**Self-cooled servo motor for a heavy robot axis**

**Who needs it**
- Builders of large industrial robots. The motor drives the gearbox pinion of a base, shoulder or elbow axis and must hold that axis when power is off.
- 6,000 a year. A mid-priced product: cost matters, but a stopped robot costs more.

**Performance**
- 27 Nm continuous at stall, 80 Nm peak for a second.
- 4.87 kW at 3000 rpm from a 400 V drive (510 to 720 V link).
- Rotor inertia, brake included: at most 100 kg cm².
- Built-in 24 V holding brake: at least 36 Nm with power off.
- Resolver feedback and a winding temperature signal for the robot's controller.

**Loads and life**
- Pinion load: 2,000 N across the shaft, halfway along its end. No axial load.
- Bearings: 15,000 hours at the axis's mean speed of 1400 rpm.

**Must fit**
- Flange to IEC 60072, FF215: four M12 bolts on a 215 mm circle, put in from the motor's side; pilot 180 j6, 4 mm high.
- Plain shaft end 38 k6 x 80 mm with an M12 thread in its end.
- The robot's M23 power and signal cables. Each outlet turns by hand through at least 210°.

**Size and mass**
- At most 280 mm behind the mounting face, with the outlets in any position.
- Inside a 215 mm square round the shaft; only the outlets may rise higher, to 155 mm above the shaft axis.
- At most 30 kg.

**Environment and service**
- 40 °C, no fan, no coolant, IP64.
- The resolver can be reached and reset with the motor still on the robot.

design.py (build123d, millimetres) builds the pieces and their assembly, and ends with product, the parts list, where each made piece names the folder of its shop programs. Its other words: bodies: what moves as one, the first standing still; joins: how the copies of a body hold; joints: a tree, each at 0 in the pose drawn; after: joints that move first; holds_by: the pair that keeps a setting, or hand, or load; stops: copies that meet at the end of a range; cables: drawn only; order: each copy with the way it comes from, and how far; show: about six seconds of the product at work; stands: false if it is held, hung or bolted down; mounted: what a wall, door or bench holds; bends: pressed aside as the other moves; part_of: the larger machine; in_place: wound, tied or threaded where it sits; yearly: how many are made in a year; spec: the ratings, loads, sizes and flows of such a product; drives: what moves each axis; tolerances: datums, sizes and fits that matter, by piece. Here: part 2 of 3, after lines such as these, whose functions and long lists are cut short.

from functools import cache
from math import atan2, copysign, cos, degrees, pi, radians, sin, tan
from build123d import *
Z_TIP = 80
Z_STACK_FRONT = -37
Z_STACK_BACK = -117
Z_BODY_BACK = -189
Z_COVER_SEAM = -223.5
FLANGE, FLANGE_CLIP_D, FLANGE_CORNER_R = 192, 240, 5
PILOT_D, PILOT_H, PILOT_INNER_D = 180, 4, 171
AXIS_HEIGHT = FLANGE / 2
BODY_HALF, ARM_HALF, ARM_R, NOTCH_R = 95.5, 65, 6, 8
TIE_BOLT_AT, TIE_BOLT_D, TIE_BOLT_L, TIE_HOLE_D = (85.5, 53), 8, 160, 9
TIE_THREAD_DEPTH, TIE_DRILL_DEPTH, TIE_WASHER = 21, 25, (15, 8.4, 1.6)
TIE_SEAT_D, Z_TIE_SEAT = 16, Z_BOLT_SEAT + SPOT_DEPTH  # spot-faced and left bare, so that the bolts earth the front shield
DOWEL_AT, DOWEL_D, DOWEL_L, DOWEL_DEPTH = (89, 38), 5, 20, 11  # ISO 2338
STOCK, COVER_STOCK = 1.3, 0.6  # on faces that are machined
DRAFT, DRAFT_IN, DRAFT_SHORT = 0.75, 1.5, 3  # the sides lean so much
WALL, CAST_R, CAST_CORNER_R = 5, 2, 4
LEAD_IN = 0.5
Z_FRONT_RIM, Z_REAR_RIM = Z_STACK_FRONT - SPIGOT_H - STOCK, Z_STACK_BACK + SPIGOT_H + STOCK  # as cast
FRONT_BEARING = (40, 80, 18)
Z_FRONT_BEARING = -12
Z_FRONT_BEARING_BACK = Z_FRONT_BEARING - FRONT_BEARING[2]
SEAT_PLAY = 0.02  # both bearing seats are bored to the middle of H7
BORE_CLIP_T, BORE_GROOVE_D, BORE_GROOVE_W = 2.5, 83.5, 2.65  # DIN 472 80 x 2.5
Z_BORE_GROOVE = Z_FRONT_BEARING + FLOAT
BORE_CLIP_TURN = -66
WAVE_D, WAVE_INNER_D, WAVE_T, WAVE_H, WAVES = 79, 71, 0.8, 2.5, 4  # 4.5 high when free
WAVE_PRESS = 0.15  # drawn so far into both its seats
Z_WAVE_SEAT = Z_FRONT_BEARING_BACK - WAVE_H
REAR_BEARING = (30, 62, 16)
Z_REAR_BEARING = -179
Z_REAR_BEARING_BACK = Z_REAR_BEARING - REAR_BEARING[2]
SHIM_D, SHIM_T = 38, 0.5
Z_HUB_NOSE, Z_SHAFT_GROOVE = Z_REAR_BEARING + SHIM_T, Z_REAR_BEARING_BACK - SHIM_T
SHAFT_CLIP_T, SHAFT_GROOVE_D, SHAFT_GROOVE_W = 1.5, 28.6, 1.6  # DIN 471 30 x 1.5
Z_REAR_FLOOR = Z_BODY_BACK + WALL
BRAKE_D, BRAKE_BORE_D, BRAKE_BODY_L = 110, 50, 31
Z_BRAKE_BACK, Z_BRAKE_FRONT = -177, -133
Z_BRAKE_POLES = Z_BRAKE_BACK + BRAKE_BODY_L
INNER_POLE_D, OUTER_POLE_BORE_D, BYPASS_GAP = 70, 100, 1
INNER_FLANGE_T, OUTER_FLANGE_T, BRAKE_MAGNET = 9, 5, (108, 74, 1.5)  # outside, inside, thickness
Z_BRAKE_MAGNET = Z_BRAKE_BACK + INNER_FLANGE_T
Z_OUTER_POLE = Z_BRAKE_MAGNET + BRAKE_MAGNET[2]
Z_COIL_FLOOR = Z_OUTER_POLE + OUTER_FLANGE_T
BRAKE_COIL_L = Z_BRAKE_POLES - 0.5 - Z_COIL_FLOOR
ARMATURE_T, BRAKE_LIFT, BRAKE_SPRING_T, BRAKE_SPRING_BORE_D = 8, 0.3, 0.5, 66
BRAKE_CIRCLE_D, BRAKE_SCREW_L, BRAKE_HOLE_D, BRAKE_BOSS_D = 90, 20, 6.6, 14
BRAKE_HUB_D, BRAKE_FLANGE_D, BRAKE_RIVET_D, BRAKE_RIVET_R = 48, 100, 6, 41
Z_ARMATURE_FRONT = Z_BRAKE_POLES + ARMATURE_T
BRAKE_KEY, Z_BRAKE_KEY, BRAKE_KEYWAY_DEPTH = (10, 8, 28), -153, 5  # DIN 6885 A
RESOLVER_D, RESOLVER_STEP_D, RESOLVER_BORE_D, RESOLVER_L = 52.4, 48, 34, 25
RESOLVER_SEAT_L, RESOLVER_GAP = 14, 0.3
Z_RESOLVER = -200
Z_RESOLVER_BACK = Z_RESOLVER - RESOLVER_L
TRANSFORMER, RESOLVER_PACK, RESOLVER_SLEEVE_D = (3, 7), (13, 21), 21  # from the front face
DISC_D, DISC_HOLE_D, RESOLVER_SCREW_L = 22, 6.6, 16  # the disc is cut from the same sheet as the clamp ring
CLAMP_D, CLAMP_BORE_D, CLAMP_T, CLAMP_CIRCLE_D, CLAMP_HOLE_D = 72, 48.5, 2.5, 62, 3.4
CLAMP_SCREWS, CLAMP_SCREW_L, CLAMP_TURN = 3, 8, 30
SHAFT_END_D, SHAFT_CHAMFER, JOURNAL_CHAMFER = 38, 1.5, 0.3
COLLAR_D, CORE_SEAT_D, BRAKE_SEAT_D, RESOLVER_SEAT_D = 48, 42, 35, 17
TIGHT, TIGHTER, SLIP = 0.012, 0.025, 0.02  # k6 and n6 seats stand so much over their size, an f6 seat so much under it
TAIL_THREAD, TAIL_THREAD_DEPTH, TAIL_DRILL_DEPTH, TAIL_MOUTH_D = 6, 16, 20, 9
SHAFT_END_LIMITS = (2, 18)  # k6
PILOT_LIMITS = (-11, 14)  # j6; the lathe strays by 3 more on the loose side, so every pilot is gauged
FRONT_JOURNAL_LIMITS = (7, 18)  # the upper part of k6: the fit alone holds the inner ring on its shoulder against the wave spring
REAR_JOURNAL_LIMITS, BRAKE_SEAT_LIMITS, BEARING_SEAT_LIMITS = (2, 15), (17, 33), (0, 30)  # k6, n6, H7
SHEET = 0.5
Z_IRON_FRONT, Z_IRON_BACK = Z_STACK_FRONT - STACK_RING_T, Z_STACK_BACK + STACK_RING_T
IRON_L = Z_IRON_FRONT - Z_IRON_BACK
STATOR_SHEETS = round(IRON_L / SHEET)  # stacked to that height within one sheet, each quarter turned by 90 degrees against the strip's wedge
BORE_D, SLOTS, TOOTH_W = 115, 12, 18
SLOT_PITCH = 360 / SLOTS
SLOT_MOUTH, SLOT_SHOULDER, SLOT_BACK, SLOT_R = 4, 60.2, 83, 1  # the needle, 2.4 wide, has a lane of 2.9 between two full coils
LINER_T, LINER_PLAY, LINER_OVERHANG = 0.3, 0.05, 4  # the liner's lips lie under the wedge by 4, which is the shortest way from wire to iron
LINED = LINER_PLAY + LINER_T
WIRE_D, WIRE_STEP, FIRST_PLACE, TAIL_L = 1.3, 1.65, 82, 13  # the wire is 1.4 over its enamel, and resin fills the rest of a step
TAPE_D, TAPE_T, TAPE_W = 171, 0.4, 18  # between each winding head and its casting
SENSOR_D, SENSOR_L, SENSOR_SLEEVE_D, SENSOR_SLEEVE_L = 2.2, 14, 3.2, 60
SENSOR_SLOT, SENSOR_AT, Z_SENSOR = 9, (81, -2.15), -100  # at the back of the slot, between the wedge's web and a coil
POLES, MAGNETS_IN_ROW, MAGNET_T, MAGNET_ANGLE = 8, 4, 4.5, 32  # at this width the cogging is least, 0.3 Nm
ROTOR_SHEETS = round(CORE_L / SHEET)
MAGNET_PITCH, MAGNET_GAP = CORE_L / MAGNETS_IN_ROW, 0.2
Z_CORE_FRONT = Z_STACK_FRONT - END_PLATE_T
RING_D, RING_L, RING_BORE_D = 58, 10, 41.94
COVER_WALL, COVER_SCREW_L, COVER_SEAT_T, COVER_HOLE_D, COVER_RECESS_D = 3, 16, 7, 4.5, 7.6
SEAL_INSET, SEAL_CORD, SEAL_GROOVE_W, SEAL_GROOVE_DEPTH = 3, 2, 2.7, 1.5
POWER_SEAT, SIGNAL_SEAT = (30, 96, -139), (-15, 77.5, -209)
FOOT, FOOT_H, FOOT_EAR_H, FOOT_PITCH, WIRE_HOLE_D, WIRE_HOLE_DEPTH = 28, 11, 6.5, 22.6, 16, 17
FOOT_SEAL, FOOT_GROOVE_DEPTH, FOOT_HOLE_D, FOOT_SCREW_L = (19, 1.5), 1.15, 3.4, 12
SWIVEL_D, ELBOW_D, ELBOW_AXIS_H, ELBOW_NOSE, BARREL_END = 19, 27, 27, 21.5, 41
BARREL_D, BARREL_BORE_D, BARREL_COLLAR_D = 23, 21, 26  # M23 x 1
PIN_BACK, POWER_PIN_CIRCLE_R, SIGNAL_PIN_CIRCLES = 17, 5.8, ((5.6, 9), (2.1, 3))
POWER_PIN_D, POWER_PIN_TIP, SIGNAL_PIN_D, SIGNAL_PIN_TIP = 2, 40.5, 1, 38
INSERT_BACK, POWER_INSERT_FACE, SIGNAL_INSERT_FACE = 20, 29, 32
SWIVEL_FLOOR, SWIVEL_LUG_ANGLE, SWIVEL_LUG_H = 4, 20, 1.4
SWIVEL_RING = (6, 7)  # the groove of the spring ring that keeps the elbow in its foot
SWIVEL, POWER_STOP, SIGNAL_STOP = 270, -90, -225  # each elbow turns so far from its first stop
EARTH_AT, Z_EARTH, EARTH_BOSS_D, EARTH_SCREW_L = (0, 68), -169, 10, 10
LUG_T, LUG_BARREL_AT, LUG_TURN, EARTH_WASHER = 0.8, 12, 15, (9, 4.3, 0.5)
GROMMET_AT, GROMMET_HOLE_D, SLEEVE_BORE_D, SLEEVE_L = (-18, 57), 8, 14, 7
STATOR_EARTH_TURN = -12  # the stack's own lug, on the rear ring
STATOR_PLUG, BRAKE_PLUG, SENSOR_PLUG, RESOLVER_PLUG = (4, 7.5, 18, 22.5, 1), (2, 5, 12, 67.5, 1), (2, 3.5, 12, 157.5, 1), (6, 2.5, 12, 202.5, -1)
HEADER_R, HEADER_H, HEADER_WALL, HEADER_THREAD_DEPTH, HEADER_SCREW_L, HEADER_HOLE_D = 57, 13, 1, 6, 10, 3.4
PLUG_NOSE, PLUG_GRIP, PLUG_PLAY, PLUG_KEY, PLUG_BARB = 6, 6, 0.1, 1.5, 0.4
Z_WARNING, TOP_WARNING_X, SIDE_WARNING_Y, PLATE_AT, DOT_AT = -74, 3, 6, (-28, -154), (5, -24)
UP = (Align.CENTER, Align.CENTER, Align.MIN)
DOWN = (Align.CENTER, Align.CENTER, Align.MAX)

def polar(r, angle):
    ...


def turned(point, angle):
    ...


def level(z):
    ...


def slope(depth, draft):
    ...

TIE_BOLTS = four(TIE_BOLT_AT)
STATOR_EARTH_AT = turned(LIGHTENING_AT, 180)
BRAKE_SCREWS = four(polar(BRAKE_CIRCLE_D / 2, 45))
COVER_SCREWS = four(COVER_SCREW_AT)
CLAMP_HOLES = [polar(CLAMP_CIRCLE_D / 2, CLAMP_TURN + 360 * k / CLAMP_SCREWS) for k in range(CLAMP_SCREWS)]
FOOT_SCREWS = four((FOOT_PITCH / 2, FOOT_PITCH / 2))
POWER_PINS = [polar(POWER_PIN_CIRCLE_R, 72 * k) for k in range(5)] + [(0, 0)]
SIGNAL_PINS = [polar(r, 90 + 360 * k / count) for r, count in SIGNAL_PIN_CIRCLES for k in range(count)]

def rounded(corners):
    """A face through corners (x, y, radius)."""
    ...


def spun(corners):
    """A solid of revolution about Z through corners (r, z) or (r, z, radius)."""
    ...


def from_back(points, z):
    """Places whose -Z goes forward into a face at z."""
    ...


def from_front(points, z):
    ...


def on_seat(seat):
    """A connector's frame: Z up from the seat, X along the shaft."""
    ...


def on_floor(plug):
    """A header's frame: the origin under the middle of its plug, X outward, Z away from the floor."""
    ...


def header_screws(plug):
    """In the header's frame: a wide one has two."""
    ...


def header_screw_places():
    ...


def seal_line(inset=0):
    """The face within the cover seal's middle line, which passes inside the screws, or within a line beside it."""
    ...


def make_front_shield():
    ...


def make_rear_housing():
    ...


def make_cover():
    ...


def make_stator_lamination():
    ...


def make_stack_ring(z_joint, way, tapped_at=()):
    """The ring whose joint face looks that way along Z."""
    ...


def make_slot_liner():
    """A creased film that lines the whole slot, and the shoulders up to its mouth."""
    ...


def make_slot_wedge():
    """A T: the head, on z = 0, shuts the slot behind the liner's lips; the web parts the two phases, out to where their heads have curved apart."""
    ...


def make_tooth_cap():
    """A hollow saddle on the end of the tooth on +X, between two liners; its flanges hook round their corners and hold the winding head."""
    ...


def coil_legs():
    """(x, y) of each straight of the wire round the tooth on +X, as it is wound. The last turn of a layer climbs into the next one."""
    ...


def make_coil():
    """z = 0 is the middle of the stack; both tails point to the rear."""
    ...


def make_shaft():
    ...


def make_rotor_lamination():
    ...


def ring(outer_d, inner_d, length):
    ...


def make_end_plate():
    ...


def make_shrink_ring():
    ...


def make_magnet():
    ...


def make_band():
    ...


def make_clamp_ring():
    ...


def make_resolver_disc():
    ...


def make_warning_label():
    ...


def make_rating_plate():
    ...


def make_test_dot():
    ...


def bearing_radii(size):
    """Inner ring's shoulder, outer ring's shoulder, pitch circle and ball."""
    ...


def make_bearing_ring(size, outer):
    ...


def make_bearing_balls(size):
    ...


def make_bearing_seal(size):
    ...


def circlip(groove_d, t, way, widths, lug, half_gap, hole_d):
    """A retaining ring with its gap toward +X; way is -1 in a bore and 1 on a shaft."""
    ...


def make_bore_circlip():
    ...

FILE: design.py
def make_shaft_circlip():
    return circlip(SHAFT_GROOVE_D, SHAFT_CLIP_T, 1, (2, 3.5), 4.8, 5, 2)


def waved(outer_d, inner_d, t, height, waves):
    """A ring of strip that waves between z = 0 and height, with a crest on +X."""
    def edge(d, lift):
        steps = 8 * waves
        return Edge.make_spline([Vector(*polar(d / 2, 360 * k / steps), lift + (height - t) * (1 + cos(2 * pi * k / 8)) / 2) for k in range(steps)], periodic=True)
    loop = [edge(inner_d, 0), edge(outer_d, 0), edge(outer_d, t), edge(inner_d, t)]
    with BuildPart() as spring:
        add(Solid(Shell([Face.make_surface_from_curves(a, b) for a, b in zip(loop, loop[1:] + loop[:1])])).fix())
    return spring.part


def make_wave_spring():
    return waved(WAVE_D, WAVE_INNER_D, WAVE_T, WAVE_H + 2 * WAVE_PRESS, WAVES)


def make_brake_body():
    """The inner pole with its flange, and the spigot that clamps the rear bearing."""
    r, bore, pole, spigot = BRAKE_D / 2, BRAKE_BORE_D / 2, INNER_POLE_D / 2, REAR_BEARING[1] / 2 - SLIP
    with BuildPart() as body:
        add(spun([(bore + LEAD_IN, Z_BRAKE_POLES), (pole, Z_BRAKE_POLES), (pole, Z_BRAKE_MAGNET), (r, Z_BRAKE_MAGNET),
                  (r, Z_BRAKE_BACK + 1), (r - 1, Z_BRAKE_BACK), (spigot, Z_BRAKE_BACK), (spigot, Z_REAR_BEARING + LEAD_IN), (spigot - LEAD_IN, Z_REAR_BEARING),
                  (bore + 1.5, Z_REAR_BEARING), (bore, Z_BRAKE_BACK), (bore, Z_BRAKE_POLES - LEAD_IN)]))
        with Locations(*from_back(BRAKE_SCREWS, Z_BRAKE_BACK)):
            Hole(3, INNER_FLANGE_T)
    return body.part


def make_brake_outer_pole():
    r, bore, pole = BRAKE_D / 2, INNER_POLE_D / 2 + BYPASS_GAP, OUTER_POLE_BORE_D / 2
    with BuildPart() as cup:
        add(spun([(bore, Z_OUTER_POLE), (r, Z_OUTER_POLE), (r, Z_BRAKE_POLES), (pole, Z_BRAKE_POLES), (pole, Z_COIL_FLOOR), (bore, Z_COIL_FLOOR)]))
    return cup.part


def make_brake_magnet():
    return ring(*BRAKE_MAGNET)


def make_brake_coil():
    return ring(OUTER_POLE_BORE_D, INNER_POLE_D, BRAKE_COIL_L)


def make_brake_armature():
    with BuildPart() as armature:
        add(ring(BRAKE_D, BRAKE_HUB_D + 0.2, ARMATURE_T))
        with Locations((0, 0, ARMATURE_T)), PolarLocations(BRAKE_RIVET_R, 3, 60):  # the rivets of the flat spring
            Cylinder(BRAKE_RIVET_D / 2, 3, align=UP)
    return armature.part


def make_brake_spring():
    with BuildPart() as spring:
        add(waved(BRAKE_FLANGE_D - 2, BRAKE_SPRING_BORE_D, BRAKE_SPRING_T, BRAKE_SPRING_T + BRAKE_LIFT, 3))
        with PolarLocations(BRAKE_RIVET_R, 6):
            Cylinder(BRAKE_RIVET_D / 2, 4, mode=Mode.SUBTRACT)
    return spring.part


def make_brake_hub():
    bore, r, flange = BRAKE_SEAT_D / 2, BRAKE_HUB_D / 2, BRAKE_FLANGE_D / 2
    stop, face = Z_ARMATURE_FRONT + BRAKE_LIFT, Z_ARMATURE_FRONT + BRAKE_LIFT + BRAKE_SPRING_T
    nose = bearing_radii(REAR_BEARING)[0] - 0.1
    with BuildPart() as hub:
        add(spun([(bore, Z_BRAKE_FRONT - LEAD_IN), (bore + LEAD_IN, Z_BRAKE_FRONT), (flange - 1, Z_BRAKE_FRONT), (flange, Z_BRAKE_FRONT - 1), (flange, face),
                  (r + 7, face), (r + 7, stop), (r, stop), (r, Z_BRAKE_BACK + 5), (nose, Z_BRAKE_BACK), (nose, Z_HUB_NOSE), (bore, Z_HUB_NOSE)]))
        with Locations((0, bore - BRAKE_KEYWAY_DEPTH, Z_BRAKE_FRONT)):
            Box(BRAKE_KEY[0], BRAKE_KEY[1] + 0.3, Z_BRAKE_FRONT - Z_BRAKE_KEY + BRAKE_KEY[2] / 2 + 2, align=(Align.CENTER, Align.MIN, Align.MAX), mode=Mode.SUBTRACT)
        with Locations((0, 0, face)):
            with PolarLocations(BRAKE_RIVET_R, 3, 60):
                Cylinder(BRAKE_RIVET_D / 2 + 0.05, Z_BRAKE_FRONT - face, align=UP, mode=Mode.SUBTRACT)
            with PolarLocations(BRAKE_RIVET_R, 3):  # its own rivets in the flat spring
                Cylinder(BRAKE_RIVET_D / 2, BRAKE_SPRING_T - 0.1, align=DOWN)
    return hub.part


def make_key():
    with BuildPart() as key:
        with BuildSketch():
            SlotOverall(BRAKE_KEY[2], BRAKE_KEY[0])
        extrude(amount=BRAKE_KEY[1])
    return key.part


def make_resolver_stator():
    r, step, bore = RESOLVER_D / 2 - SLIP, RESOLVER_STEP_D / 2, RESOLVER_BORE_D / 2
    with BuildPart() as stator:
        add(spun([(bore, 0), (r - LEAD_IN, 0), (r, -LEAD_IN), (r, -RESOLVER_SEAT_L), (step, -RESOLVER_SEAT_L), (step, LEAD_IN - RESOLVER_L), (step - LEAD_IN, -RESOLVER_L),
                  (bore + 5, -RESOLVER_L), (bore + 5, -RESOLVER_PACK[1]), (bore, -RESOLVER_PACK[1])]))
    return stator.part


def make_resolver_winding():
    return ring(RESOLVER_BORE_D + 10, RESOLVER_BORE_D + 1, RESOLVER_L - RESOLVER_PACK[1])


def make_resolver_rotor():
    r, bore, sleeve = RESOLVER_BORE_D / 2 - RESOLVER_GAP, RESOLVER_SEAT_D / 2, RESOLVER_SLEEVE_D / 2
    (coil_from, coil_to), (pack_from, pack_to) = TRANSFORMER, RESOLVER_PACK
    with BuildPart() as rotor:
        add(spun([(bore, 0), (sleeve + 3, 0), (sleeve + 3, 2 - coil_from), (r, 2 - coil_from), (r, -coil_from), (sleeve + 1, -coil_from), (sleeve + 1, -coil_to), (r, -coil_to),
                  (r, -coil_to - 2), (sleeve, -coil_to - 2), (sleeve, -pack_from), (r, -pack_from), (r, -pack_to), (sleeve, -pack_to), (sleeve, -RESOLVER_L), (bore, -RESOLVER_L)]))
        with Locations((0, 0, -pack_from)), PolarLocations(r, 24):
            Box(5, 0.8, pack_to - pack_from, align=DOWN, mode=Mode.SUBTRACT)
    return rotor.part


def make_resolver_coil():
    return ring(RESOLVER_BORE_D - 3, RESOLVER_SLEEVE_D + 2, TRANSFORMER[1] - TRANSFORMER[0])


def make_head_tape():
    return ring(TAPE_D + 2 * TAPE_T, TAPE_D, TAPE_W)


def make_sensor():
    with BuildPart() as sensor:
        Cylinder(SENSOR_D / 2, SENSOR_L, align=DOWN)
        fillet(sensor.edges().sort_by(Axis.Z)[-1], 0.6)
    return sensor.part


def make_sensor_sleeve():
    """Shut at the sensor's end; it takes the leads past the winding head and its links."""
    r, bore = SENSOR_SLEEVE_D / 2, SENSOR_D / 2
    with BuildPart() as sleeve:
        add(spun([(0, 0), (bore, 0), (bore, -SENSOR_SLEEVE_L), (r, -SENSOR_SLEEVE_L), (r, 2, 1), (0, 2)]))
    return sleeve.part


def pole_places(plug, x=0):
    poles, pitch, *_ = plug
    return [(x, (k - (poles - 1) / 2) * pitch) for k in range(poles)]


def plug_outline(plug, play=0):
    """The plug's nose, keyed by one clipped corner."""
    poles, pitch, depth, *_ = plug
    x, y = depth / 4 - HEADER_WALL - play, poles * pitch / 2 + 0.5 - play
    return rounded([(-x, -y, 0), (x, -y, 0), (x, y - PLUG_KEY, 0), (x - PLUG_KEY, y, 0), (-x, y, 0)])


def make_header(plug):
    poles, pitch, depth, *_ = plug
    floor = HEADER_H - PLUG_NOSE
    with BuildPart() as header:
        with BuildSketch(), Locations((depth / 4, 0)):
            RectangleRounded(depth, poles * pitch + 1 + 2 * HEADER_WALL, 0.8)
        extrude(amount=HEADER_H)
        with BuildSketch(level(floor)):
            add(plug_outline(plug))
        extrude(amount=PLUG_NOSE, mode=Mode.SUBTRACT)
        chamfer(header.faces().sort_by(Axis.Z)[-1].inner_wires()[0].edges(), 0.3)
        with Locations((HEADER_WALL - depth / 4, 0, floor)):  # the window of the latch
            Box(2 * HEADER_WALL + 1, pitch + 0.4, PLUG_NOSE / 2 + PLUG_PLAY, align=UP, mode=Mode.SUBTRACT)
        with Locations(*from_front(pole_places(plug, depth / 2), HEADER_H)):  # the mouths of the terminals
            Hole(min(0.3 * pitch, 1.6), 1)
        with Locations(*from_back(header_screws(plug), 0)):
            Hole(1.5, HEADER_THREAD_DEPTH)
    return header.part


def make_plug(plug):
    poles, pitch, depth, *_ = plug
    floor, flank = HEADER_H - PLUG_NOSE, HEADER_WALL + PLUG_PLAY - depth / 4
    with BuildPart() as housing:
        with BuildSketch(level(floor + PLUG_PLAY)):
            add(plug_outline(plug, PLUG_PLAY))
        extrude(amount=PLUG_NOSE)
        with BuildSketch(level(HEADER_H)):
            RectangleRounded(depth / 2, poles * pitch + 1 + 2 * HEADER_WALL, 0.8)
        extrude(amount=PLUG_GRIP)
        with BuildSketch(Plane.XZ):  # the latch's barb
            Polygon((flank, floor + 0.5), (flank, floor + PLUG_NOSE / 2), (flank - PLUG_PLAY - PLUG_BARB, floor + PLUG_NOSE / 2), align=None)
        extrude(amount=pitch / 2, both=True)
    return housing.part


def make_earth_lug():
    with BuildPart() as lug:
        with BuildSketch():
            Circle(4)
            Rectangle(LUG_BARREL_AT - 2, 4, align=(Align.MIN, Align.CENTER))
            Circle(2.15, mode=Mode.SUBTRACT)
        extrude(amount=LUG_T)
        with Locations((LUG_BARREL_AT - 3, 0, 2.2)):
            Cylinder(2.1, 6, rotation=(0, 90, 0))
    return lug.part


def make_grommet():
    r = GROMMET_HOLE_D / 2
    with BuildPart() as grommet:
        add(spun([(2, -1.5), (r - 0.5, -1.5), (r + 0.7, 0), (r, 0), (r, WALL), (r + 1.5, WALL), (r + 1.5, WALL + 1.5, 0.7), (2, WALL + 1.5)]))
    return grommet.part


def make_lead_sleeve():
    return ring(WIRE_HOLE_D - 2 * SLIP, SLEEVE_BORE_D, SLEEVE_L)


def make_cover_seal():
    path = seal_line().face().outer_wire()
    with BuildPart() as seal:
        with BuildSketch(Plane(path @ 0, z_dir=path % 0)):
            Circle(SEAL_CORD / 2)
        sweep(path=path)
    return seal.part


def make_o_ring(bore, cord):
    with BuildPart() as o_ring:
        Torus((bore + cord) / 2, cord / 2)
    return o_ring.part


def make_screw(d, length, head_d, head_h, key, dome=0):
    """A socket screw; the head bears on z = 0."""
    tip = min(0.12 * d, 0.6)
    head = [(head_d / 2, 0), (head_d / 2, head_h, dome), (0, head_h)] if dome else [(head_d / 2, 0), (head_d / 2, 0.9 * head_h), (0.45 * head_d, head_h), (0, head_h)]
    with BuildPart() as screw:
        add(spun([(0, -length), (d / 2 - tip, -length), (d / 2, tip - length), (d / 2, 0), *head]))
        with BuildSketch(level(head_h)):
            RegularPolygon(key / 2, 6, major_radius=False)
        extrude(amount=-0.55 * head_h, mode=Mode.SUBTRACT)
    return screw.part


def make_dowel():
    with BuildPart() as dowel:
        Cylinder(DOWEL_D / 2, DOWEL_L, align=UP)
        chamfer(dowel.edges().filter_by(GeomType.CIRCLE), LEAD_IN)
    return dowel.part


# The sockets are drawn with Z up from the seat and the mouth toward -Y.
MOUTH = Location(Plane((0, 0, ELBOW_AXIS_H), x_dir=(1, 0, 0), z_dir=(0, -1, 0)))


def sector(r_in, r_out, z_from, z_to, start, angle):
    face = Plane.XZ * rounded([(r_in, z_from, 0), (r_out, z_from, 0), (r_out, z_to, 0), (r_in, z_to, 0)]).face()
    return Solid.revolve(face, angle, Axis.Z).rotate(Axis.Z, start)


def make_socket_foot(stop):
    r, bore, seal = SWIVEL_D / 2, WIRE_HOLE_D / 2, sum(FOOT_SEAL) / 2
    with BuildPart() as foot:
        with BuildSketch():
            RectangleRounded(FOOT, FOOT, 2.5)
        extrude(amount=FOOT_H)
        add(spun([(0, 0), (FOOT, 0), (FOOT, FOOT_EAR_H + 1), (FOOT / 2 + 4, FOOT_EAR_H + 1), (FOOT / 2 + 0.5, FOOT_H), (0, FOOT_H)]), mode=Mode.INTERSECT)
        with BuildSketch(level(FOOT_EAR_H)):  # room for the screws' heads
            with PolarLocations(Vector(FOOT_SCREWS[0]).length + 4, 4, 45):
                SlotCenterToCenter(8, 6.4)
        extrude(amount=FOOT_H, mode=Mode.SUBTRACT)
        with Locations(*FOOT_SCREWS):
            Cylinder(FOOT_HOLE_D / 2, FOOT_H, align=UP, mode=Mode.SUBTRACT)
        add(spun([(0, 0), (bore, 0), (bore, SWIVEL_FLOOR), (r, SWIVEL_FLOOR), (r, SWIVEL_RING[0]), (r + 0.6, SWIVEL_RING[0]), (r + 0.6, SWIVEL_RING[1]),
                  (r, SWIVEL_RING[1]), (r, FOOT_H - 0.8), (r + 0.6, FOOT_H), (0, FOOT_H)]), mode=Mode.SUBTRACT)
        add(spun([(seal - 1, 0), (seal + 1, 0), (seal + 1, FOOT_GROOVE_DEPTH), (seal - 1, FOOT_GROOVE_DEPTH)]), mode=Mode.SUBTRACT)
        add(sector(bore - 1, r + 0.2, SWIVEL_FLOOR - SWIVEL_LUG_H - 0.1, SWIVEL_FLOOR + 1, stop - SWIVEL_LUG_ANGLE / 2, SWIVEL + SWIVEL_LUG_ANGLE), mode=Mode.SUBTRACT)
    return foot.part


@cache
def make_socket_elbow():
    r, spigot, bore = ELBOW_D / 2, SWIVEL_D / 2 - 0.03, WIRE_HOLE_D / 2
    top, shoulder = ELBOW_AXIS_H + r, FOOT_H + 3
    with BuildPart(mode=Mode.PRIVATE) as hood:  # the tube, rounded off behind, seen from above
        with Locations(MOUTH):
            Cylinder(r, 2 * ELBOW_NOSE)
        with BuildSketch():
            with Locations((0, -ELBOW_NOSE / 2)):
                SlotCenterToCenter(ELBOW_NOSE, ELBOW_D - 0.6, rotation=90)
            with Locations((0, -ELBOW_NOSE)):
                Rectangle(2 * ELBOW_D, ELBOW_NOSE)
        extrude(amount=top + 1, mode=Mode.INTERSECT)
    with BuildPart(mode=Mode.PRIVATE) as spine:  # the cap over the wires
        with BuildSketch(Plane.YZ):
            add(rounded([(-4, top - 1, 0), (7, top + 1.3, 3), (r + 0.8, top + 1.3, 2.5), (r + 0.8, shoulder + 2, 2.5), (0, shoulder + 2, 0)]))
        extrude(amount=5, both=True)
        with BuildSketch():
            with Locations((0, r + 0.7 - 10)):
                RectangleRounded(9.8, 20, 3.5)
        extrude(amount=top + 2, mode=Mode.INTERSECT)
    with BuildPart() as elbow:
        add(spun([(0, SWIVEL_FLOOR), (spigot, SWIVEL_FLOOR), (spigot, SWIVEL_RING[0]), (spigot - 0.9, SWIVEL_RING[0]), (spigot - 0.9, SWIVEL_RING[1]), (spigot, SWIVEL_RING[1]), (spigot, FOOT_H + 0.1),
                  (r - 2.5, FOOT_H + 0.1), (r - 2.5, shoulder - 1), (r - 1, shoulder), (r - 1, ELBOW_AXIS_H), (0, ELBOW_AXIS_H)]))
        add([hood.part, spine.part])
        with Locations((0, -ELBOW_NOSE / 2 - 2, ELBOW_AXIS_H - 1)):  # grip pads
            Box(ELBOW_D + 0.8, 5, 9)
        add(sector(bore, spigot, SWIVEL_FLOOR - SWIVEL_LUG_H, SWIVEL_FLOOR + 1, -SWIVEL_LUG_ANGLE / 2, SWIVEL_LUG_ANGLE))
        Cylinder(bore, ELBOW_AXIS_H, align=UP, mode=Mode.SUBTRACT)
        with Locations(MOUTH):
            add(spun([(0, -bore - 1), (BARREL_BORE_D / 2 - 3, -bore - 1), (BARREL_BORE_D / 2, 0), (BARREL_BORE_D / 2, ELBOW_NOSE - 6), (BARREL_D / 2, ELBOW_NOSE - 6),
                      (BARREL_D / 2, ELBOW_NOSE), (0, ELBOW_NOSE)]), mode=Mode.SUBTRACT)
    return elbow.part


def make_swivel_ring():
    with BuildPart() as spring_ring:
        add(sector(SWIVEL_D / 2 - 0.45, SWIVEL_D / 2 + 0.45, *SWIVEL_RING, 15, 330))
    return spring_ring.part


def make_socket_barrel():
    r, bore, collar = BARREL_D / 2, BARREL_BORE_D / 2, BARREL_COLLAR_D / 2
    with BuildPart() as barrel:
        add(spun([(bore, ELBOW_NOSE - 6), (r, ELBOW_NOSE - 6), (r, ELBOW_NOSE), (collar, ELBOW_NOSE), (collar, ELBOW_NOSE + 2), (r, ELBOW_NOSE + 2), (r, ELBOW_NOSE + 3.5),
                  (collar - 0.6, ELBOW_NOSE + 3.5), (collar - 0.6, ELBOW_NOSE + 6), (r - 0.4, ELBOW_NOSE + 7), (r - 0.4, ELBOW_NOSE + 8), (r, ELBOW_NOSE + 8.5),
                  (r, BARREL_END - 4), (r - 0.4, BARREL_END - 3.5), (r - 0.4, BARREL_END), (bore, BARREL_END)]))
        with Locations((0, 0, ELBOW_NOSE + 8)), PolarLocations(r + 0.45, 3):  # flats of the quick lock
            Box(2, 8, BARREL_END - ELBOW_NOSE - 11.5, align=UP, mode=Mode.SUBTRACT)
    return barrel.part


def make_power_insert():
    r = BARREL_BORE_D / 2
    with BuildPart() as insert:
        add(spun([(0, INSERT_BACK), (r, INSERT_BACK), (r, BARREL_END - 0.2), (r - 1, BARREL_END - 0.2), (r - 1, POWER_INSERT_FACE), (0, POWER_INSERT_FACE)]))
        with Locations((1.4 - r, 0, POWER_INSERT_FACE)):  # the key
            Box(1.6, 2.4, BARREL_END - POWER_INSERT_FACE - 1, align=UP)
        with Locations(*POWER_PINS):
            Cylinder(POWER_PIN_D / 2, BARREL_END, align=UP, mode=Mode.SUBTRACT)
    return insert.part


def make_signal_insert():
    r = BARREL_BORE_D / 2
    with BuildPart() as insert:
        add(spun([(0, INSERT_BACK), (r, INSERT_BACK), (r, POWER_INSERT_FACE), (r - 2.5, POWER_INSERT_FACE), (r - 2.5, SIGNAL_INSERT_FACE), (0, SIGNAL_INSERT_FACE)]))
        with Locations((0, 1.2 - r, POWER_INSERT_FACE)):  # the key
            Box(1.6, 2, BARREL_END - POWER_INSERT_FACE - 3, align=UP)
        with Locations(*SIGNAL_PINS):
            Cylinder(SIGNAL_PIN_D / 2, BARREL_END, align=UP, mode=Mode.SUBTRACT)
    return insert.part


def make_pin(d, tip):
    with BuildPart() as pin:
        add(spun([(0, PIN_BACK), (0.8 * d, PIN_BACK), (0.8 * d, INSERT_BACK), (d / 2, INSERT_BACK), (d / 2, tip, 0.4 * d), (0, tip)]))
    return pin.part


# ================================================================ Assembly

MOTOR = Location(Plane((0, 0, AXIS_HEIGHT), x_dir=(0, 1, 0), z_dir=(1, 0, 0)))
POWER, SIGNAL = (Pos(z, x, AXIS_HEIGHT + y) for x, y, z in (POWER_SEAT, SIGNAL_SEAT))
Z_STACK_MIDDLE = (Z_STACK_FRONT + Z_STACK_BACK) / 2
IN_SLOT = MOTOR * Pos(*turned(SENSOR_AT, SENSOR_SLOT * SLOT_PITCH), Z_SENSOR)
EARTH_POINTS = (Pos(*EARTH_AT, Z_EARTH) * Rot(0, 0, LUG_TURN), Pos(*STATOR_EARTH_AT, Z_STACK_BACK) * Rot(0, 0, STATOR_EARTH_TURN) * Rot(180, 0, 0))


def on_axis(z=0, turn=0):
    return MOTOR * Pos(0, 0, z) * Rot(0, 0, turn)


def on_top(x, z, y, lean=0):
    return MOTOR * on_seat((x, y, z)) * Rot(0, -lean, 0)


def both_faces(z, width):
    return [on_axis(z), on_axis(z + width) * Rot(180, 0, 0)]


if __name__ == "__main__":
    stator_lamination, rotor_lamination, end_plate = make_stator_lamination(), make_rotor_lamination(), make_end_plate()
    coil, liner, wedge, magnet = make_coil(), make_slot_liner(), make_slot_wedge(), make_magnet()
    front_seal, rear_seal = make_bearing_seal(FRONT_BEARING), make_bearing_seal(REAR_BEARING)
    tie_bolt, tie_washer, dowel = make_screw(TIE_BOLT_D, TIE_BOLT_L, 13, 8, 6), ring(*TIE_WASHER), make_dowel()
    brake_screw, cover_screw = make_screw(6, BRAKE_SCREW_L, 10, 6, 5), make_screw(4, COVER_SCREW_L, 7, 4, 3)
    clamp_screw, socket_screw = make_screw(3, CLAMP_SCREW_L, 5.5, 3, 2.5), make_screw(3, FOOT_SCREW_L, 5.7, 1.65, 2, dome=1.2)
    foot_seal, lead_sleeve, warning = make_o_ring(*FOOT_SEAL), make_lead_sleeve(), make_warning_label()
    power_pin, signal_pin = make_pin(POWER_PIN_D, POWER_PIN_TIP), make_pin(SIGNAL_PIN_D, SIGNAL_PIN_TIP)
    tooth_cap, head_tape, shim = make_tooth_cap(), make_head_tape(), ring(SHIM_D, REAR_BEARING[0] + 0.1, SHIM_T)
    earth_lug, earth_washer, earth_screw = make_earth_lug(), ring(*EARTH_WASHER), make_screw(4, EARTH_SCREW_L, 7, 4, 3)
    header_screw = make_screw(3, HEADER_SCREW_L, 5.5, 3, 2.5)
    slots, teeth = ([on_axis(Z_STACK_MIDDLE, (k + half) * SLOT_PITCH) for k in range(SLOTS)] for half in (0, 0.5))
    assembly = Compound(children=[
        MOTOR * make_front_shield(),  # Front shield-1
        MOTOR * make_rear_housing(),  # Rear housing-1
        MOTOR * make_cover(),  # Cover-1
        MOTOR * make_stack_ring(Z_STACK_FRONT, 1),  # Front stack ring-1
        MOTOR * make_stack_ring(Z_STACK_BACK, -1, [STATOR_EARTH_AT]),  # Rear stack ring-1
        *[on_axis(Z_IRON_BACK + k * SHEET) * stator_lamination for k in range(STATOR_SHEETS)],  # Stator lamination
        *[slot * liner for slot in slots],  # Slot liner
        *[tooth * Rot(flip, 0, 0) * Pos(0, 0, IRON_L / 2) * tooth_cap for flip in (0, 180) for tooth in teeth],  # Tooth cap
        *[tooth * coil for tooth in teeth],  # Coil
        *[slot * Pos(SLOT_SHOULDER + LINED, 0, 0) * Rot(0, 90, 0) * wedge for slot in slots],  # Slot wedge
        IN_SLOT * make_sensor(),  # Temperature sensor-1
        IN_SLOT * make_sensor_sleeve(),  # Sensor sleeve-1
        *[on_axis(z) * head_tape for z in (Z_IRON_BACK - TAPE_W, Z_IRON_FRONT)],  # Head tape
        *[MOTOR * Pos(*DOWEL_AT, z) * dowel for z in (Z_STACK_BACK - DOWEL_DEPTH, Z_STACK_FRONT + DOWEL_DEPTH - DOWEL_L)],  # Stack pin
        *[MOTOR * place * tie_washer for place in from_back(TIE_BOLTS, Z_TIE_SEAT)],  # Tie washer
        *[MOTOR * place * tie_bolt for place in from_back(TIE_BOLTS, Z_TIE_SEAT - TIE_WASHER[2])],  # Tie bolt
        MOTOR * make_shaft(),  # Shaft-1
        *[on_axis(z) * end_plate for z in (Z_CORE_FRONT, Z_STACK_BACK)],  # End plate
        *[on_axis(Z_CORE_FRONT - (k + 1) * SHEET) * rotor_lamination for k in range(ROTOR_SHEETS)],  # Rotor lamination
        on_axis(Z_STACK_BACK - RING_L) * make_shrink_ring(),  # Shrink ring-1
        *[on_axis(Z_CORE_FRONT - (j + 1) * MAGNET_PITCH + MAGNET_GAP / 2, 360 * k / POLES - MAGNET_ANGLE / 2) * magnet for k in range(POLES) for j in range(MAGNETS_IN_ROW)],  # Magnet
        on_axis(Z_STACK_BACK) * make_band(),  # Rotor band-1
        on_axis(Z_FRONT_BEARING_BACK) * make_bearing_ring(FRONT_BEARING, True),  # Front bearing outer ring-1
        on_axis(Z_FRONT_BEARING_BACK) * make_bearing_ring(FRONT_BEARING, False),  # Front bearing inner ring-1
        on_axis(Z_FRONT_BEARING_BACK) * make_bearing_balls(FRONT_BEARING),  # Front bearing balls-1
        *[place * front_seal for place in both_faces(Z_FRONT_BEARING_BACK, FRONT_BEARING[2])],  # Front bearing seal
        on_axis(Z_WAVE_SEAT - WAVE_PRESS) * make_wave_spring(),  # Wave spring-1
        on_axis(Z_BORE_GROOVE + BORE_GROOVE_W - BORE_CLIP_T, BORE_CLIP_TURN) * make_bore_circlip(),  # Bore circlip-1
        on_axis(Z_REAR_BEARING_BACK) * make_bearing_ring(REAR_BEARING, True),  # Rear bearing outer ring-1
        on_axis(Z_REAR_BEARING_BACK) * make_bearing_ring(REAR_BEARING, False),  # Rear bearing inner ring-1
        on_axis(Z_REAR_BEARING_BACK) * make_bearing_balls(REAR_BEARING),  # Rear bearing balls-1
        *[place * rear_seal for place in both_faces(Z_REAR_BEARING_BACK, REAR_BEARING[2])],  # Rear bearing seal
        *[on_axis(z) * shim for z in (Z_REAR_BEARING, Z_SHAFT_GROOVE)],  # Bearing shim
        on_axis(Z_SHAFT_GROOVE - SHAFT_CLIP_T) * make_shaft_circlip(),  # Shaft circlip-1
        MOTOR * make_brake_body(),  # Brake body-1
        on_axis(Z_BRAKE_MAGNET) * make_brake_magnet(),  # Brake magnet-1
        MOTOR * make_brake_outer_pole(),  # Brake outer pole-1
        on_axis(Z_COIL_FLOOR) * make_brake_coil(),  # Brake coil-1
        on_axis(Z_BRAKE_POLES) * make_brake_armature(),  # Brake armature-1

        on_axis(Z_ARMATURE_FRONT) * make_brake_spring(),  # Brake spring-1
        MOTOR * make_brake_hub(),  # Brake hub-1
        on_top(0, Z_BRAKE_KEY, BRAKE_SEAT_D / 2 - BRAKE_KEYWAY_DEPTH) * make_key(),  # Brake key-1
        *[MOTOR * place * brake_screw for place in from_back(BRAKE_SCREWS, Z_BODY_BACK)],  # Brake screw
        on_axis(Z_RESOLVER) * make_resolver_stator(),  # Resolver stator-1
        on_axis(Z_RESOLVER_BACK) * make_resolver_winding(),  # Resolver winding-1
        on_axis(Z_RESOLVER) * make_resolver_rotor(),  # Resolver rotor-1
        on_axis(Z_RESOLVER - TRANSFORMER[1]) * make_resolver_coil(),  # Resolver transformer coil-1
        on_axis(Z_RESOLVER_BACK - CLAMP_T) * make_resolver_disc(),  # Resolver disc-1
        on_axis(Z_RESOLVER_BACK - CLAMP_T) * Rot(180, 0, 0) * make_screw(TAIL_THREAD, RESOLVER_SCREW_L, 10.5, 3.3, 4, dome=2.5),  # Resolver screw-1
        on_axis(Z_RESOLVER - RESOLVER_SEAT_L - CLAMP_T) * make_clamp_ring(),  # Clamp ring-1
        *[MOTOR * place * clamp_screw for place in from_back(CLAMP_HOLES, Z_RESOLVER - RESOLVER_SEAT_L - CLAMP_T)],  # Clamp screw
        *[MOTOR * place * earth_lug for place in EARTH_POINTS],  # Earth lug
        *[MOTOR * place * Pos(0, 0, LUG_T) * earth_washer for place in EARTH_POINTS],  # Earth washer
        *[MOTOR * place * Pos(0, 0, LUG_T + EARTH_WASHER[2]) * earth_screw for place in EARTH_POINTS],  # Earth screw
        MOTOR * on_floor(STATOR_PLUG) * make_header(STATOR_PLUG),  # Stator header-1
        MOTOR * on_floor(STATOR_PLUG) * make_plug(STATOR_PLUG),  # Stator plug-1
        MOTOR * on_floor(BRAKE_PLUG) * make_header(BRAKE_PLUG),  # Brake header-1
        MOTOR * on_floor(BRAKE_PLUG) * make_plug(BRAKE_PLUG),  # Brake plug-1
        MOTOR * on_floor(SENSOR_PLUG) * make_header(SENSOR_PLUG),  # Sensor header-1
        MOTOR * on_floor(SENSOR_PLUG) * make_plug(SENSOR_PLUG),  # Sensor plug-1
        MOTOR * on_floor(RESOLVER_PLUG) * make_header(RESOLVER_PLUG),  # Resolver header-1
        MOTOR * on_floor(RESOLVER_PLUG) * make_plug(RESOLVER_PLUG),  # Resolver plug-1
        *[MOTOR * place * header_screw for place in header_screw_places()],  # Header screw
        MOTOR * Pos(*GROMMET_AT, Z_BODY_BACK) * make_grommet(),  # Grommet-1
        on_axis(Z_COVER_SEAM - SEAL_GROOVE_DEPTH / 2) * make_cover_seal(),  # Cover O-ring-1
        *[MOTOR * place * cover_screw for place in from_back(COVER_SCREWS, Z_COVER_SEAM - COVER_SEAT_T)],  # Cover screw
        POWER * make_socket_foot(POWER_STOP),  # Power socket foot-1
        POWER * make_socket_elbow(),  # Power socket elbow-1
        POWER * make_swivel_ring(),  # Power socket ring-1
        POWER * MOUTH * make_socket_barrel(),  # Power socket barrel-1
        POWER * MOUTH * make_power_insert(),  # Power socket insert-1
        *[POWER * MOUTH * Pos(x, y, 0) * power_pin for x, y in POWER_PINS],  # Power pin
        SIGNAL * make_socket_foot(SIGNAL_STOP),  # Signal socket foot-1
        SIGNAL * make_socket_elbow(),  # Signal socket elbow-1
        SIGNAL * make_swivel_ring(),  # Signal socket ring-1
        SIGNAL * MOUTH * make_socket_barrel(),  # Signal socket barrel-1
        SIGNAL * MOUTH * make_signal_insert(),  # Signal socket insert-1
        *[SIGNAL * MOUTH * Pos(x, y, 0) * signal_pin for x, y in SIGNAL_PINS],  # Signal pin
        *[seat * Pos(0, 0, FOOT_GROOVE_DEPTH / 2) * foot_seal for seat in (POWER, SIGNAL)],  # Socket O-ring
        *[seat * Pos(0, 0, -SLEEVE_L) * lead_sleeve for seat in (POWER, SIGNAL)],  # Lead sleeve
        *[seat * Pos(x, y, FOOT_EAR_H) * socket_screw for seat in (POWER, SIGNAL) for x, y in FOOT_SCREWS],  # Socket screw
        *[on_axis(0, turn) * on_seat((x, BODY_HALF, Z_WARNING)) * warning for turn, x in ((0, TOP_WARNING_X), (90, SIDE_WARNING_Y), (-90, -SIDE_WARNING_Y))],  # Warning label
        on_top(*PLATE_AT, BODY_HALF - slope(Z_REAR_RIM - PLATE_AT[1], DRAFT), DRAFT) * Rot(0, 0, 90) * make_rating_plate(),  # Rating plate-1
        on_top(*DOT_AT, FLANGE / 2 - slope(STOCK - DOT_AT[1], DRAFT), DRAFT) * make_test_dot(),  # Test dot-1
    ])


def copies(piece, count):
    return [f"{piece}-{k + 1}" for k in range(count)]


def made(folder, material, finish, **more):
    return {"folder": folder, "material": material, "finish": finish, **more}


def bought(name, material, finish, grams=None, **more):
    return {"bought": name, "material": material, "finish": finish, **({"grams": grams} if grams else {}), **more}


def fit(nominal, over, z, limits):
    """The band of a round face that is drawn so much over its nominal size."""
    return {"at": [(nominal + over) / 2, 0, z], "size": [round(limit / 1000 - over, 3) for limit in limits]}


def put(names, way, travel):
    return {"put": [names] if isinstance(names, str) else names, "from": way, "travel": travel}


def point(x, y, z):
    """From the motor's frame into the product's."""
    return [z, x, AXIS_HEIGHT + y]


def heading(x, y, z):
    return [z, x, y]


def wire(d, colour, *stations):
    return {"d": d, "finish": f"{colour} plastic", "through": list(stations)}


def via(at, toward):
    return ["frame", point(*at), heading(*toward)]


def around(r, angle, z, way):
    """A point of a wire that runs round the axis."""
    return via((*polar(r, angle), z), (*polar(1, angle + 90 * way), 0))


def arc(r, start, end, z):
    """Points of a wire that runs round the axis from one angle to another."""
    steps = max(round(abs(end - start) / 30), 1)
    return [around(r, start + (end - start) * k / steps, z, copysign(1, end - start)) for k in range(steps + 1)]


Z_TAILS = Z_IRON_BACK - LINER_OVERHANG - TAIL_L
START, FINISH = 0, -1


def tail(tooth, which):
    """Radius and angle of a coil's start or finish."""
    leg = Vector(coil_legs()[which])
    return leg.length, (tooth + 0.5) * SLOT_PITCH + degrees(atan2(leg.Y, leg.X))


def at_tail(end, way, z=Z_TAILS):
    return via((*polar(*end), z), (0, 0, way))


def link(d, start, end, r, z, turn_in):
    """A sleeved link between two coil ends; it runs behind the winding head at that radius and level."""
    way = copysign(turn_in, end[1] - start[1])
    return wire(d, "amber", at_tail(start, -1), *arc(r, start[1] + way, end[1] - way, z), at_tail(end, 1))


def at_pole(plug, pole, on_plug, way):
    """Where a lead leaves (1) or enters (-1) the plug or the header's terminal."""
    x, y = pole_places(plug, 0 if on_plug else plug[2] / 2)[pole]
    at = (on_floor(plug) * Pos(x, y, HEADER_H + on_plug * PLUG_GRIP)).position
    return via(at, (0, 0, way * plug[-1]))


def at_lug(place, way):
    mouth, beyond = ((place * Pos(LUG_BARREL_AT + ahead, 0, 2.2)).position for ahead in (0, 1))
    return via(mouth, (beyond - mouth) * way)


def from_pin(body, seat, pin, in_hole):
    """From the back of a contact, through the elbow, to the underside of the foot."""
    x, y, z = seat
    return [[body, point(x - PIN_BACK, y + ELBOW_AXIS_H + pin[1], z + pin[0]), [0, 1, 0]],
            [body, point(x + 0.7 * pin[1], y + FOOT_H, z + 0.7 * pin[0]), [0, 0, -1]],
            via((x + in_hole[0], y - 4, z + in_hole[1]), (0, -1, 0))]


def power_wire(d, colour, pin, in_hole, *onward):
    x, _, z = POWER_SEAT
    below = via((x + in_hole[0], 76, z + in_hole[1] - 9), (0, -0.4, -1))
    return wire(d, colour, *from_pin("power elbow", POWER_SEAT, POWER_PINS[pin], in_hole), below, *onward)


def signal_wire(colour, pin, *onward):
    x, y = SIGNAL_PINS[pin]
    return wire(1.1, colour, *from_pin("signal elbow", SIGNAL_SEAT, (x, y), (0.7 * y, 0.7 * x)), *onward)


# A phase enters at one of these teeth and at the third one before it; its two paths lead away from each other, each to a star point of its own.
PHASE_TEETH, PHASE_COLOURS, SAME_PHASE = (-4, -5, -6), ("black", "brown", "grey"), 3
LINK_R, LINK_LEVELS, STAR_LEVEL = 66, (-141, -143.5, -146), -140
LOOP_R, LOOP_LEVELS = 74, (-149, -152, -155)  # the stator's leads lie a third of the way round, so that they reach the housing 80 off its seat


def phase_wires(phase, pin, in_hole):
    first, colour, pole, z = PHASE_TEETH[phase], PHASE_COLOURS[phase], 3 - phase, LOOP_LEVELS[phase]
    second, entry = first - SAME_PHASE, tail(first, START)
    return [power_wire(2.6, colour, pin, in_hole, around(77 + 3 * phase, 52 - 4 * phase, -155 - phase, -1), at_pole(STATOR_PLUG, pole, False, -1)),
            wire(2.6, colour, at_pole(STATOR_PLUG, pole, True, 1), *arc(LOOP_R, -10, entry[1] + 14, z), at_tail(entry, 1, z + 12), at_tail(entry, 1)),
            link(2.2, entry, tail(second, START), LOOP_R, z, 16),
            link(2.2, tail(first, FINISH), tail(first + SAME_PHASE, START), LINK_R, LINK_LEVELS[phase], 16),
            link(2.2, tail(second, FINISH), tail(second - SAME_PHASE, START), LINK_R, LINK_LEVELS[phase], 14)]


def star_links(shift):
    ends = [tail(first + shift, FINISH) for first in PHASE_TEETH]
    return [link(2.2, a, b, a[0], STAR_LEVEL, 9) for a, b in zip(ends, ends[1:])]


def earth_wires():
    housing, stack = EARTH_POINTS
    return [power_wire(2.6, "green", 5, (0, -5), at_lug(housing, -1)),
            wire(2.6, "green", at_lug(housing, 1), around(80, 60, -166, -1), around(73, 34, -159, -1), at_pole(STATOR_PLUG, 0, False, -1)),
            wire(2.6, "green", at_pole(STATOR_PLUG, 0, True, 1), *arc(LOOP_R + 4, -20, -94, LOOP_LEVELS[2]), at_tail((89, -110), 1, -140), at_lug(stack, -1))]


def brake_wires(colour, pole, pin, in_hole):
    angle = 100 + 4 * pole
    return [power_wire(1.5, colour, pin, in_hole, at_pole(BRAKE_PLUG, pole, False, -1)),
            wire(1.5, colour, at_pole(BRAKE_PLUG, pole, True, 1), around(65 - 2 * pole, 85, -153 - 2 * pole, 1),
                 via((*polar(BRAKE_D / 2, angle), Z_COIL_FLOOR + 5), (*polar(-1, angle), 0)))]


def resolver_wires(colour, pole):
    x, y = polar(RESOLVER_BORE_D / 2 + 3, 170 + 9 * pole)
    return [signal_wire(colour, pole, *arc(56 + 1.3 * pole, 125, 180, -218), at_pole(RESOLVER_PLUG, pole, False, -1)),
            wire(1.1, colour, at_pole(RESOLVER_PLUG, pole, True, 1), via((*polar(32, 188 + 6 * pole), Z_RESOLVER_BACK - 5), (1, 0.3, 0)), via((x, y, Z_RESOLVER_BACK), (0, 0, 1)))]


def sensor_wires(colour, pole, pin):
    side, (x, y) = 2 * pole - 1, GROMMET_AT
    in_sleeve = turned((SENSOR_AT[0] + 0.55 * side, SENSOR_AT[1]), SENSOR_SLOT * SLOT_PITCH)
    return [signal_wire(colour, pin, via((x + 0.7 * side, y, Z_BODY_BACK - 5), (0, 0, 1)), via((x + 0.7 * side, y, Z_REAR_FLOOR + 2), (0, 0, 1)),
                        *arc(64 + 0.7 * side, 122, 140, -164), at_pole(SENSOR_PLUG, pole, False, -1)),
            wire(1, colour, at_pole(SENSOR_PLUG, pole, True, 1), around(61 + 0.6 * side, 172, -159, 1), *arc(62 + 0.6 * side, 200, 250, -168),
                 via((*in_sleeve, Z_SENSOR - SENSOR_SLEEVE_L), (0, 0, 1)), via((*in_sleeve, Z_SENSOR - SENSOR_L), (0, 0, 1)))]


def plug_pair(name, plug, rating, grams):
    poles, pitch, *_ = plug
    kind = f"{poles} poles at {pitch:g}, keyed and latching, {rating}, 150 C"
    threads = [{"male": False, "d": 3, "pitch": 0.5, "from": [x, y, 0], "to": [x, y, HEADER_THREAD_DEPTH]} for x, y in header_screws(plug)]
    return {f"{name} header": bought(f"connector header with push-in terminals and M3 inserts, {kind}", "PPS-GF40", "black plastic", grams[0], threads=threads),
            f"{name} plug": bought(f"connector plug with crimp contacts, {kind}", "PPS-GF40", "#c8c2b0 plastic", grams[1])}


FRONT, BACK, ABOVE = [1, 0, 0], [-1, 0, 0], [0, 0, 1]
BRAKE = "permanent-magnet holding brake 41 Nm, 24 V 22 W, 110 x 44"
RESOLVER = "frameless brushless resolver, size 21, 8 poles, 7 V 10 kHz"
MOTOR_GRADE = "clearance C3, FKM lips, polyurea grease, -20 to 160 C"  # the inner rings sit tight, and run hotter than the outer ones
FRONT_BALL_BEARING, REAR_BALL_BEARING = f"ball bearing 6208-2RS 40 x 80 x 18, {MOTOR_GRADE}", f"ball bearing 6206-2RS 30 x 62 x 16, {MOTOR_GRADE}"
POWER_SOCKET = "M23 power socket, angled, swivelling with friction, 6 poles, 630 V 30 A"
SIGNAL_SOCKET = "M23 signal socket, angled, swivelling with friction, 12 poles, 160 V 7 A"
SHEETS, CORE, COILS = copies("Stator lamination", STATOR_SHEETS), copies("Rotor lamination", ROTOR_SHEETS), copies("Coil", SLOTS)
LINERS, WEDGES, MAGNETS = copies("Slot liner", SLOTS), copies("Slot wedge", SLOTS), copies("Magnet", POLES * MAGNETS_IN_ROW)
POWER_ELBOW = ["Power socket elbow-1", "Power socket ring-1", "Power socket barrel-1", "Power socket insert-1", *copies("Power pin", len(POWER_PINS))]
SIGNAL_ELBOW = ["Signal socket elbow-1", "Signal socket ring-1", "Signal socket barrel-1", "Signal socket insert-1", *copies("Signal pin", len(SIGNAL_PINS))]
TOOTH_CAPS, WELDED = copies("Tooth cap", 2 * SLOTS), ["Rear stack ring-1", *SHEETS, "Front stack ring-1"]
PLUG_NAMES = ("Stator", "Brake", "Sensor", "Resolver")


def bearing_parts(end):
    return [f"{end} bearing outer ring-1", f"{end} bearing inner ring-1", f"{end} bearing balls-1", *copies(f"{end} bearing seal", 2)]


product = {
    "name": "AC servo motor for a robot axis, 27 Nm, with brake and resolver",
    "yearly": 6000,
    "part_of": "industrial robot",
    "stands": False,
    "mounted": ["Front shield-1"],
    "pieces": {
        "Front shield": made("front_shield", "aluminium A356", "aluminium"),
        "Rear housing": made("rear_housing", "aluminium A356", "black paint"),
        "Cover": made("cover", "aluminium A380", "black paint"),
        # The motor is sprayed as a whole, so paint lies only on the laminations' outer edges and the screws' heads
        "Stator lamination": made("stator_lamination", "electrical steel M400-50A", "black paint", inside="steel"),
        "Front stack ring": made("front_stack_ring", "mild steel S235", "black paint", inside="steel"),
        "Rear stack ring": made("rear_stack_ring", "mild steel S235", "black paint", inside="steel"),
        "Slot liner": made("slot_liner", "PET", "white plastic"),  # DMD-F to IEC 60626: polyester film between resin-filled polyester fleeces, class F
        "Tooth cap": made("tooth_cap", "PPS-GF40", "black plastic"),
        "Coil": made("coil", "copper", "copper", flexible=True),  # soft wire until it is impregnated; its class H enamel isn't drawn
        "Slot wedge": made("slot_wedge", "PPS-GF40", "brown plastic"),
        "Shaft": made("shaft", "steel C45", "steel"),
        "Rotor lamination": made("rotor_lamination", "electrical steel M400-50A", "steel"),
        "End plate": made("end_plate", "aluminium 5052-H32", "aluminium"),
        "Shrink ring": made("shrink_ring", "steel C45", "steel"),
        "Clamp ring": made("clamp_ring", "structural steel S355", "zinc steel"),
        "Resolver disc": made("resolver_disc", "structural steel S355", "zinc steel"),
        "Warning label": made("warning_label", "PET", "#f2b600 plastic"),
        "Rating plate": made("rating_plate", "PET", "#d8dadc plastic"),
        "Test dot": made("test_dot", "PET", "#d9606a plastic"),
        # Grade UH keeps its flux under the peak current for as long as the winding is within class F
        "Magnet": bought("NdFeB arc magnet N42UH, R56 x R51.5 x 32 degrees x 18.8", "steel", "nickel", 19),
        "Rotor band": bought("glass-fibre banding tape with epoxy resin, 0.5 thick as wound", "glass fibre", "#c9c08a plastic", 27),
        "Head tape": bought("glass-cloth insulating tape, class F, 18 wide, two turns", "glass fibre", "#e6e0c8 plastic", 6),
        # Two sleeves, each of which bears the test voltage alone, part the sensor's circuit from the winding (IEC 61800-5-1)
        "Temperature sensor": bought("KTY84-130 winding temperature sensor in a polyimide sleeve, with double-insulated leads, 4 kV", "polyimide", "amber plastic", 0.2),
        "Sensor sleeve": bought(f"acrylic-coated glass sleeve {SENSOR_D} x {SENSOR_SLEEVE_D}, one end sealed, class F, 7 kV", "glass fibre", "#e6e0c8 plastic", 0.5),
        "Front bearing outer ring": bought(FRONT_BALL_BEARING, "steel", "steel", 180),
        "Front bearing inner ring": bought(FRONT_BALL_BEARING, "steel", "steel", 115),
        "Front bearing balls": bought(FRONT_BALL_BEARING, "steel", "steel", 65),
        "Front bearing seal": bought(FRONT_BALL_BEARING, "rubber FKM", "#0a5fb4 rubber", 5),
        "Rear bearing outer ring": bought(REAR_BALL_BEARING, "steel", "steel", 98),
        "Rear bearing inner ring": bought(REAR_BALL_BEARING, "steel", "steel", 62),
        "Rear bearing balls": bought(REAR_BALL_BEARING, "steel", "steel", 34),
        "Rear bearing seal": bought(REAR_BALL_BEARING, "rubber FKM", "#0a5fb4 rubber", 3),
        "Wave spring": bought("wave spring washer 71 x 79 x 0.8, 4.5 high when free, 240 N at 2.5", "spring steel", "blackened steel", 5.9, flexible=True),
        "Bore circlip": bought("circlip DIN 472 80 x 2.5", "spring steel", "blackened steel", 24, flexible=True),
        "Shaft circlip": bought("circlip DIN 471 30 x 1.5", "spring steel", "blackened steel", 3.3, flexible=True),
        "Bearing shim": bought(f"shim ring {REAR_BEARING[0]} x {SHIM_D}, picked from 0.2 to 0.8 in steps of 0.05", "steel", "steel", 1.7),
        "Brake body": bought(BRAKE, "steel", "zinc steel", 860, threads=[
            {"male": False, "d": 6, "pitch": 1, "from": [x, y, Z_BRAKE_BACK], "to": [x, y, Z_BRAKE_MAGNET]} for x, y in BRAKE_SCREWS]),
        "Brake magnet": bought(BRAKE, "steel", "dark grey plastic", 55),
        "Brake outer pole": bought(BRAKE, "steel", "zinc steel", 415),
        "Brake coil": bought(BRAKE, "copper", "copper", 340),
        "Brake armature": bought(BRAKE, "steel", "steel", 485),
        "Brake spring": bought(BRAKE, "spring steel", "blackened steel", 15, flexible=True),
        "Brake hub": bought(BRAKE, "steel", "steel", 475),
        "Brake key": bought("parallel key DIN 6885 A 10 x 8 x 28", "steel", "steel", 16),
        "Resolver stator": bought(RESOLVER, "steel", "steel", 150),
        "Resolver winding": bought(RESOLVER, "copper", "copper", 15),
        "Resolver rotor": bought(RESOLVER, "steel", "#55604a paint", 65),
        "Resolver transformer coil": bought(RESOLVER, "copper", "copper", 8),
        "Resolver screw": {"bought": f"ISO7380 M6x{RESOLVER_SCREW_L}"},
        "Clamp screw": {"bought": f"ISO4762 M3x{CLAMP_SCREW_L}"},
        "Brake screw": {"bought": f"ISO4762 M6x{BRAKE_SCREW_L}"},
        "Cover screw": {"bought": f"ISO4762 M4x{COVER_SCREW_L}", "finish": "black paint"},
        "Tie bolt": {"bought": f"ISO4762 M8x{TIE_BOLT_L}", "finish": "black paint"},
        "Tie washer": bought("washer ISO 7092 M8, 8.4 x 15 x 1.6", "steel", "black paint", 1.5),
        "Stack pin": {"bought": f"ISO2338 {DOWEL_D}x{DOWEL_L}"},
        **plug_pair("Stator", STATOR_PLUG, "630 V 32 A", (16, 9)),
        **plug_pair("Brake", BRAKE_PLUG, "320 V 8 A", (4, 1.5)),
        **plug_pair("Sensor", SENSOR_PLUG, "160 V 4 A", (3, 1)),
        **plug_pair("Resolver", RESOLVER_PLUG, "50 V 2 A", (5, 2)),
        "Header screw": {"bought": f"ISO4762 M3x{HEADER_SCREW_L}"},
        "Earth lug": bought("ring cable lug M4 for 2.5 to 6 mm2, tinned copper", "copper", "tin", 1),
        "Earth washer": {"bought": "DIN137 M4"},  # keeps the lug pressed; drawn flat
        "Earth screw": {"bought": f"ISO4762 M4x{EARTH_SCREW_L}"},
        "Grommet": bought("cable grommet 4 x 8 for a 5 mm wall", "silicone", "black rubber", 0.5),
        "Lead sleeve": bought(f"silicone tube {SLEEVE_BORE_D} x {WIRE_HOLE_D}, cut {SLEEVE_L} long", "silicone", "black rubber", 0.4),
        "Cover O-ring": bought("O-ring 158 x 2 FKM, laid in its groove", "rubber FKM", "black rubber", 3),
        "Socket O-ring": {"bought": "ORING 19x1.5", "material": "rubber FKM"},
        "Socket screw": {"bought": f"ISO7380 M3x{FOOT_SCREW_L}", "finish": "black paint"},
        "Power socket foot": bought(POWER_SOCKET, "zinc", "black paint", 26),
        "Power socket elbow": bought(POWER_SOCKET, "zinc", "black paint", 60),
        "Power socket ring": bought(POWER_SOCKET, "spring steel", "steel", 0.4, flexible=True),
        "Power socket barrel": bought(POWER_SOCKET, "brass", "chrome", 17),
        "Power socket insert": bought(POWER_SOCKET, "PA6-GF30 V0", "#8a1c14 plastic", 5),
        "Power pin": bought(POWER_SOCKET, "brass", "gold", 0.7),
        "Signal socket foot": bought(SIGNAL_SOCKET, "zinc", "black paint", 26),
        "Signal socket elbow": bought(SIGNAL_SOCKET, "zinc", "black paint", 60),
        "Signal socket ring": bought(SIGNAL_SOCKET, "spring steel", "steel", 0.4, flexible=True),
        "Signal socket barrel": bought(SIGNAL_SOCKET, "brass", "chrome", 17),
        "Signal socket insert": bought(SIGNAL_SOCKET, "PBT-GF30 V0", "#ddd8c4 plastic", 5),
        "Signal pin": bought(SIGNAL_SOCKET, "brass", "gold", 0.2),
    },
    "tolerances": {
        "Shaft": {"features": [fit(SHAFT_END_D, TIGHT, Z_TIP / 2, SHAFT_END_LIMITS), fit(FRONT_BEARING[0], TIGHT, Z_FRONT_BEARING, FRONT_JOURNAL_LIMITS),
                               fit(BRAKE_SEAT_D, TIGHTER, Z_BRAKE_KEY, BRAKE_SEAT_LIMITS), fit(REAR_BEARING[0], TIGHT, Z_REAR_BEARING - REAR_BEARING[2] / 2, REAR_JOURNAL_LIMITS)]},
        "Front shield": {"features": [fit(PILOT_D, 0, PILOT_H / 2, PILOT_LIMITS), fit(FRONT_BEARING[1], SEAT_PLAY, Z_FRONT_BEARING - FRONT_BEARING[2] / 2, BEARING_SEAT_LIMITS)]},
        "Rear housing": {"features": [fit(REAR_BEARING[1], SEAT_PLAY, Z_REAR_BEARING - REAR_BEARING[2] / 2, BEARING_SEAT_LIMITS)]},
    },
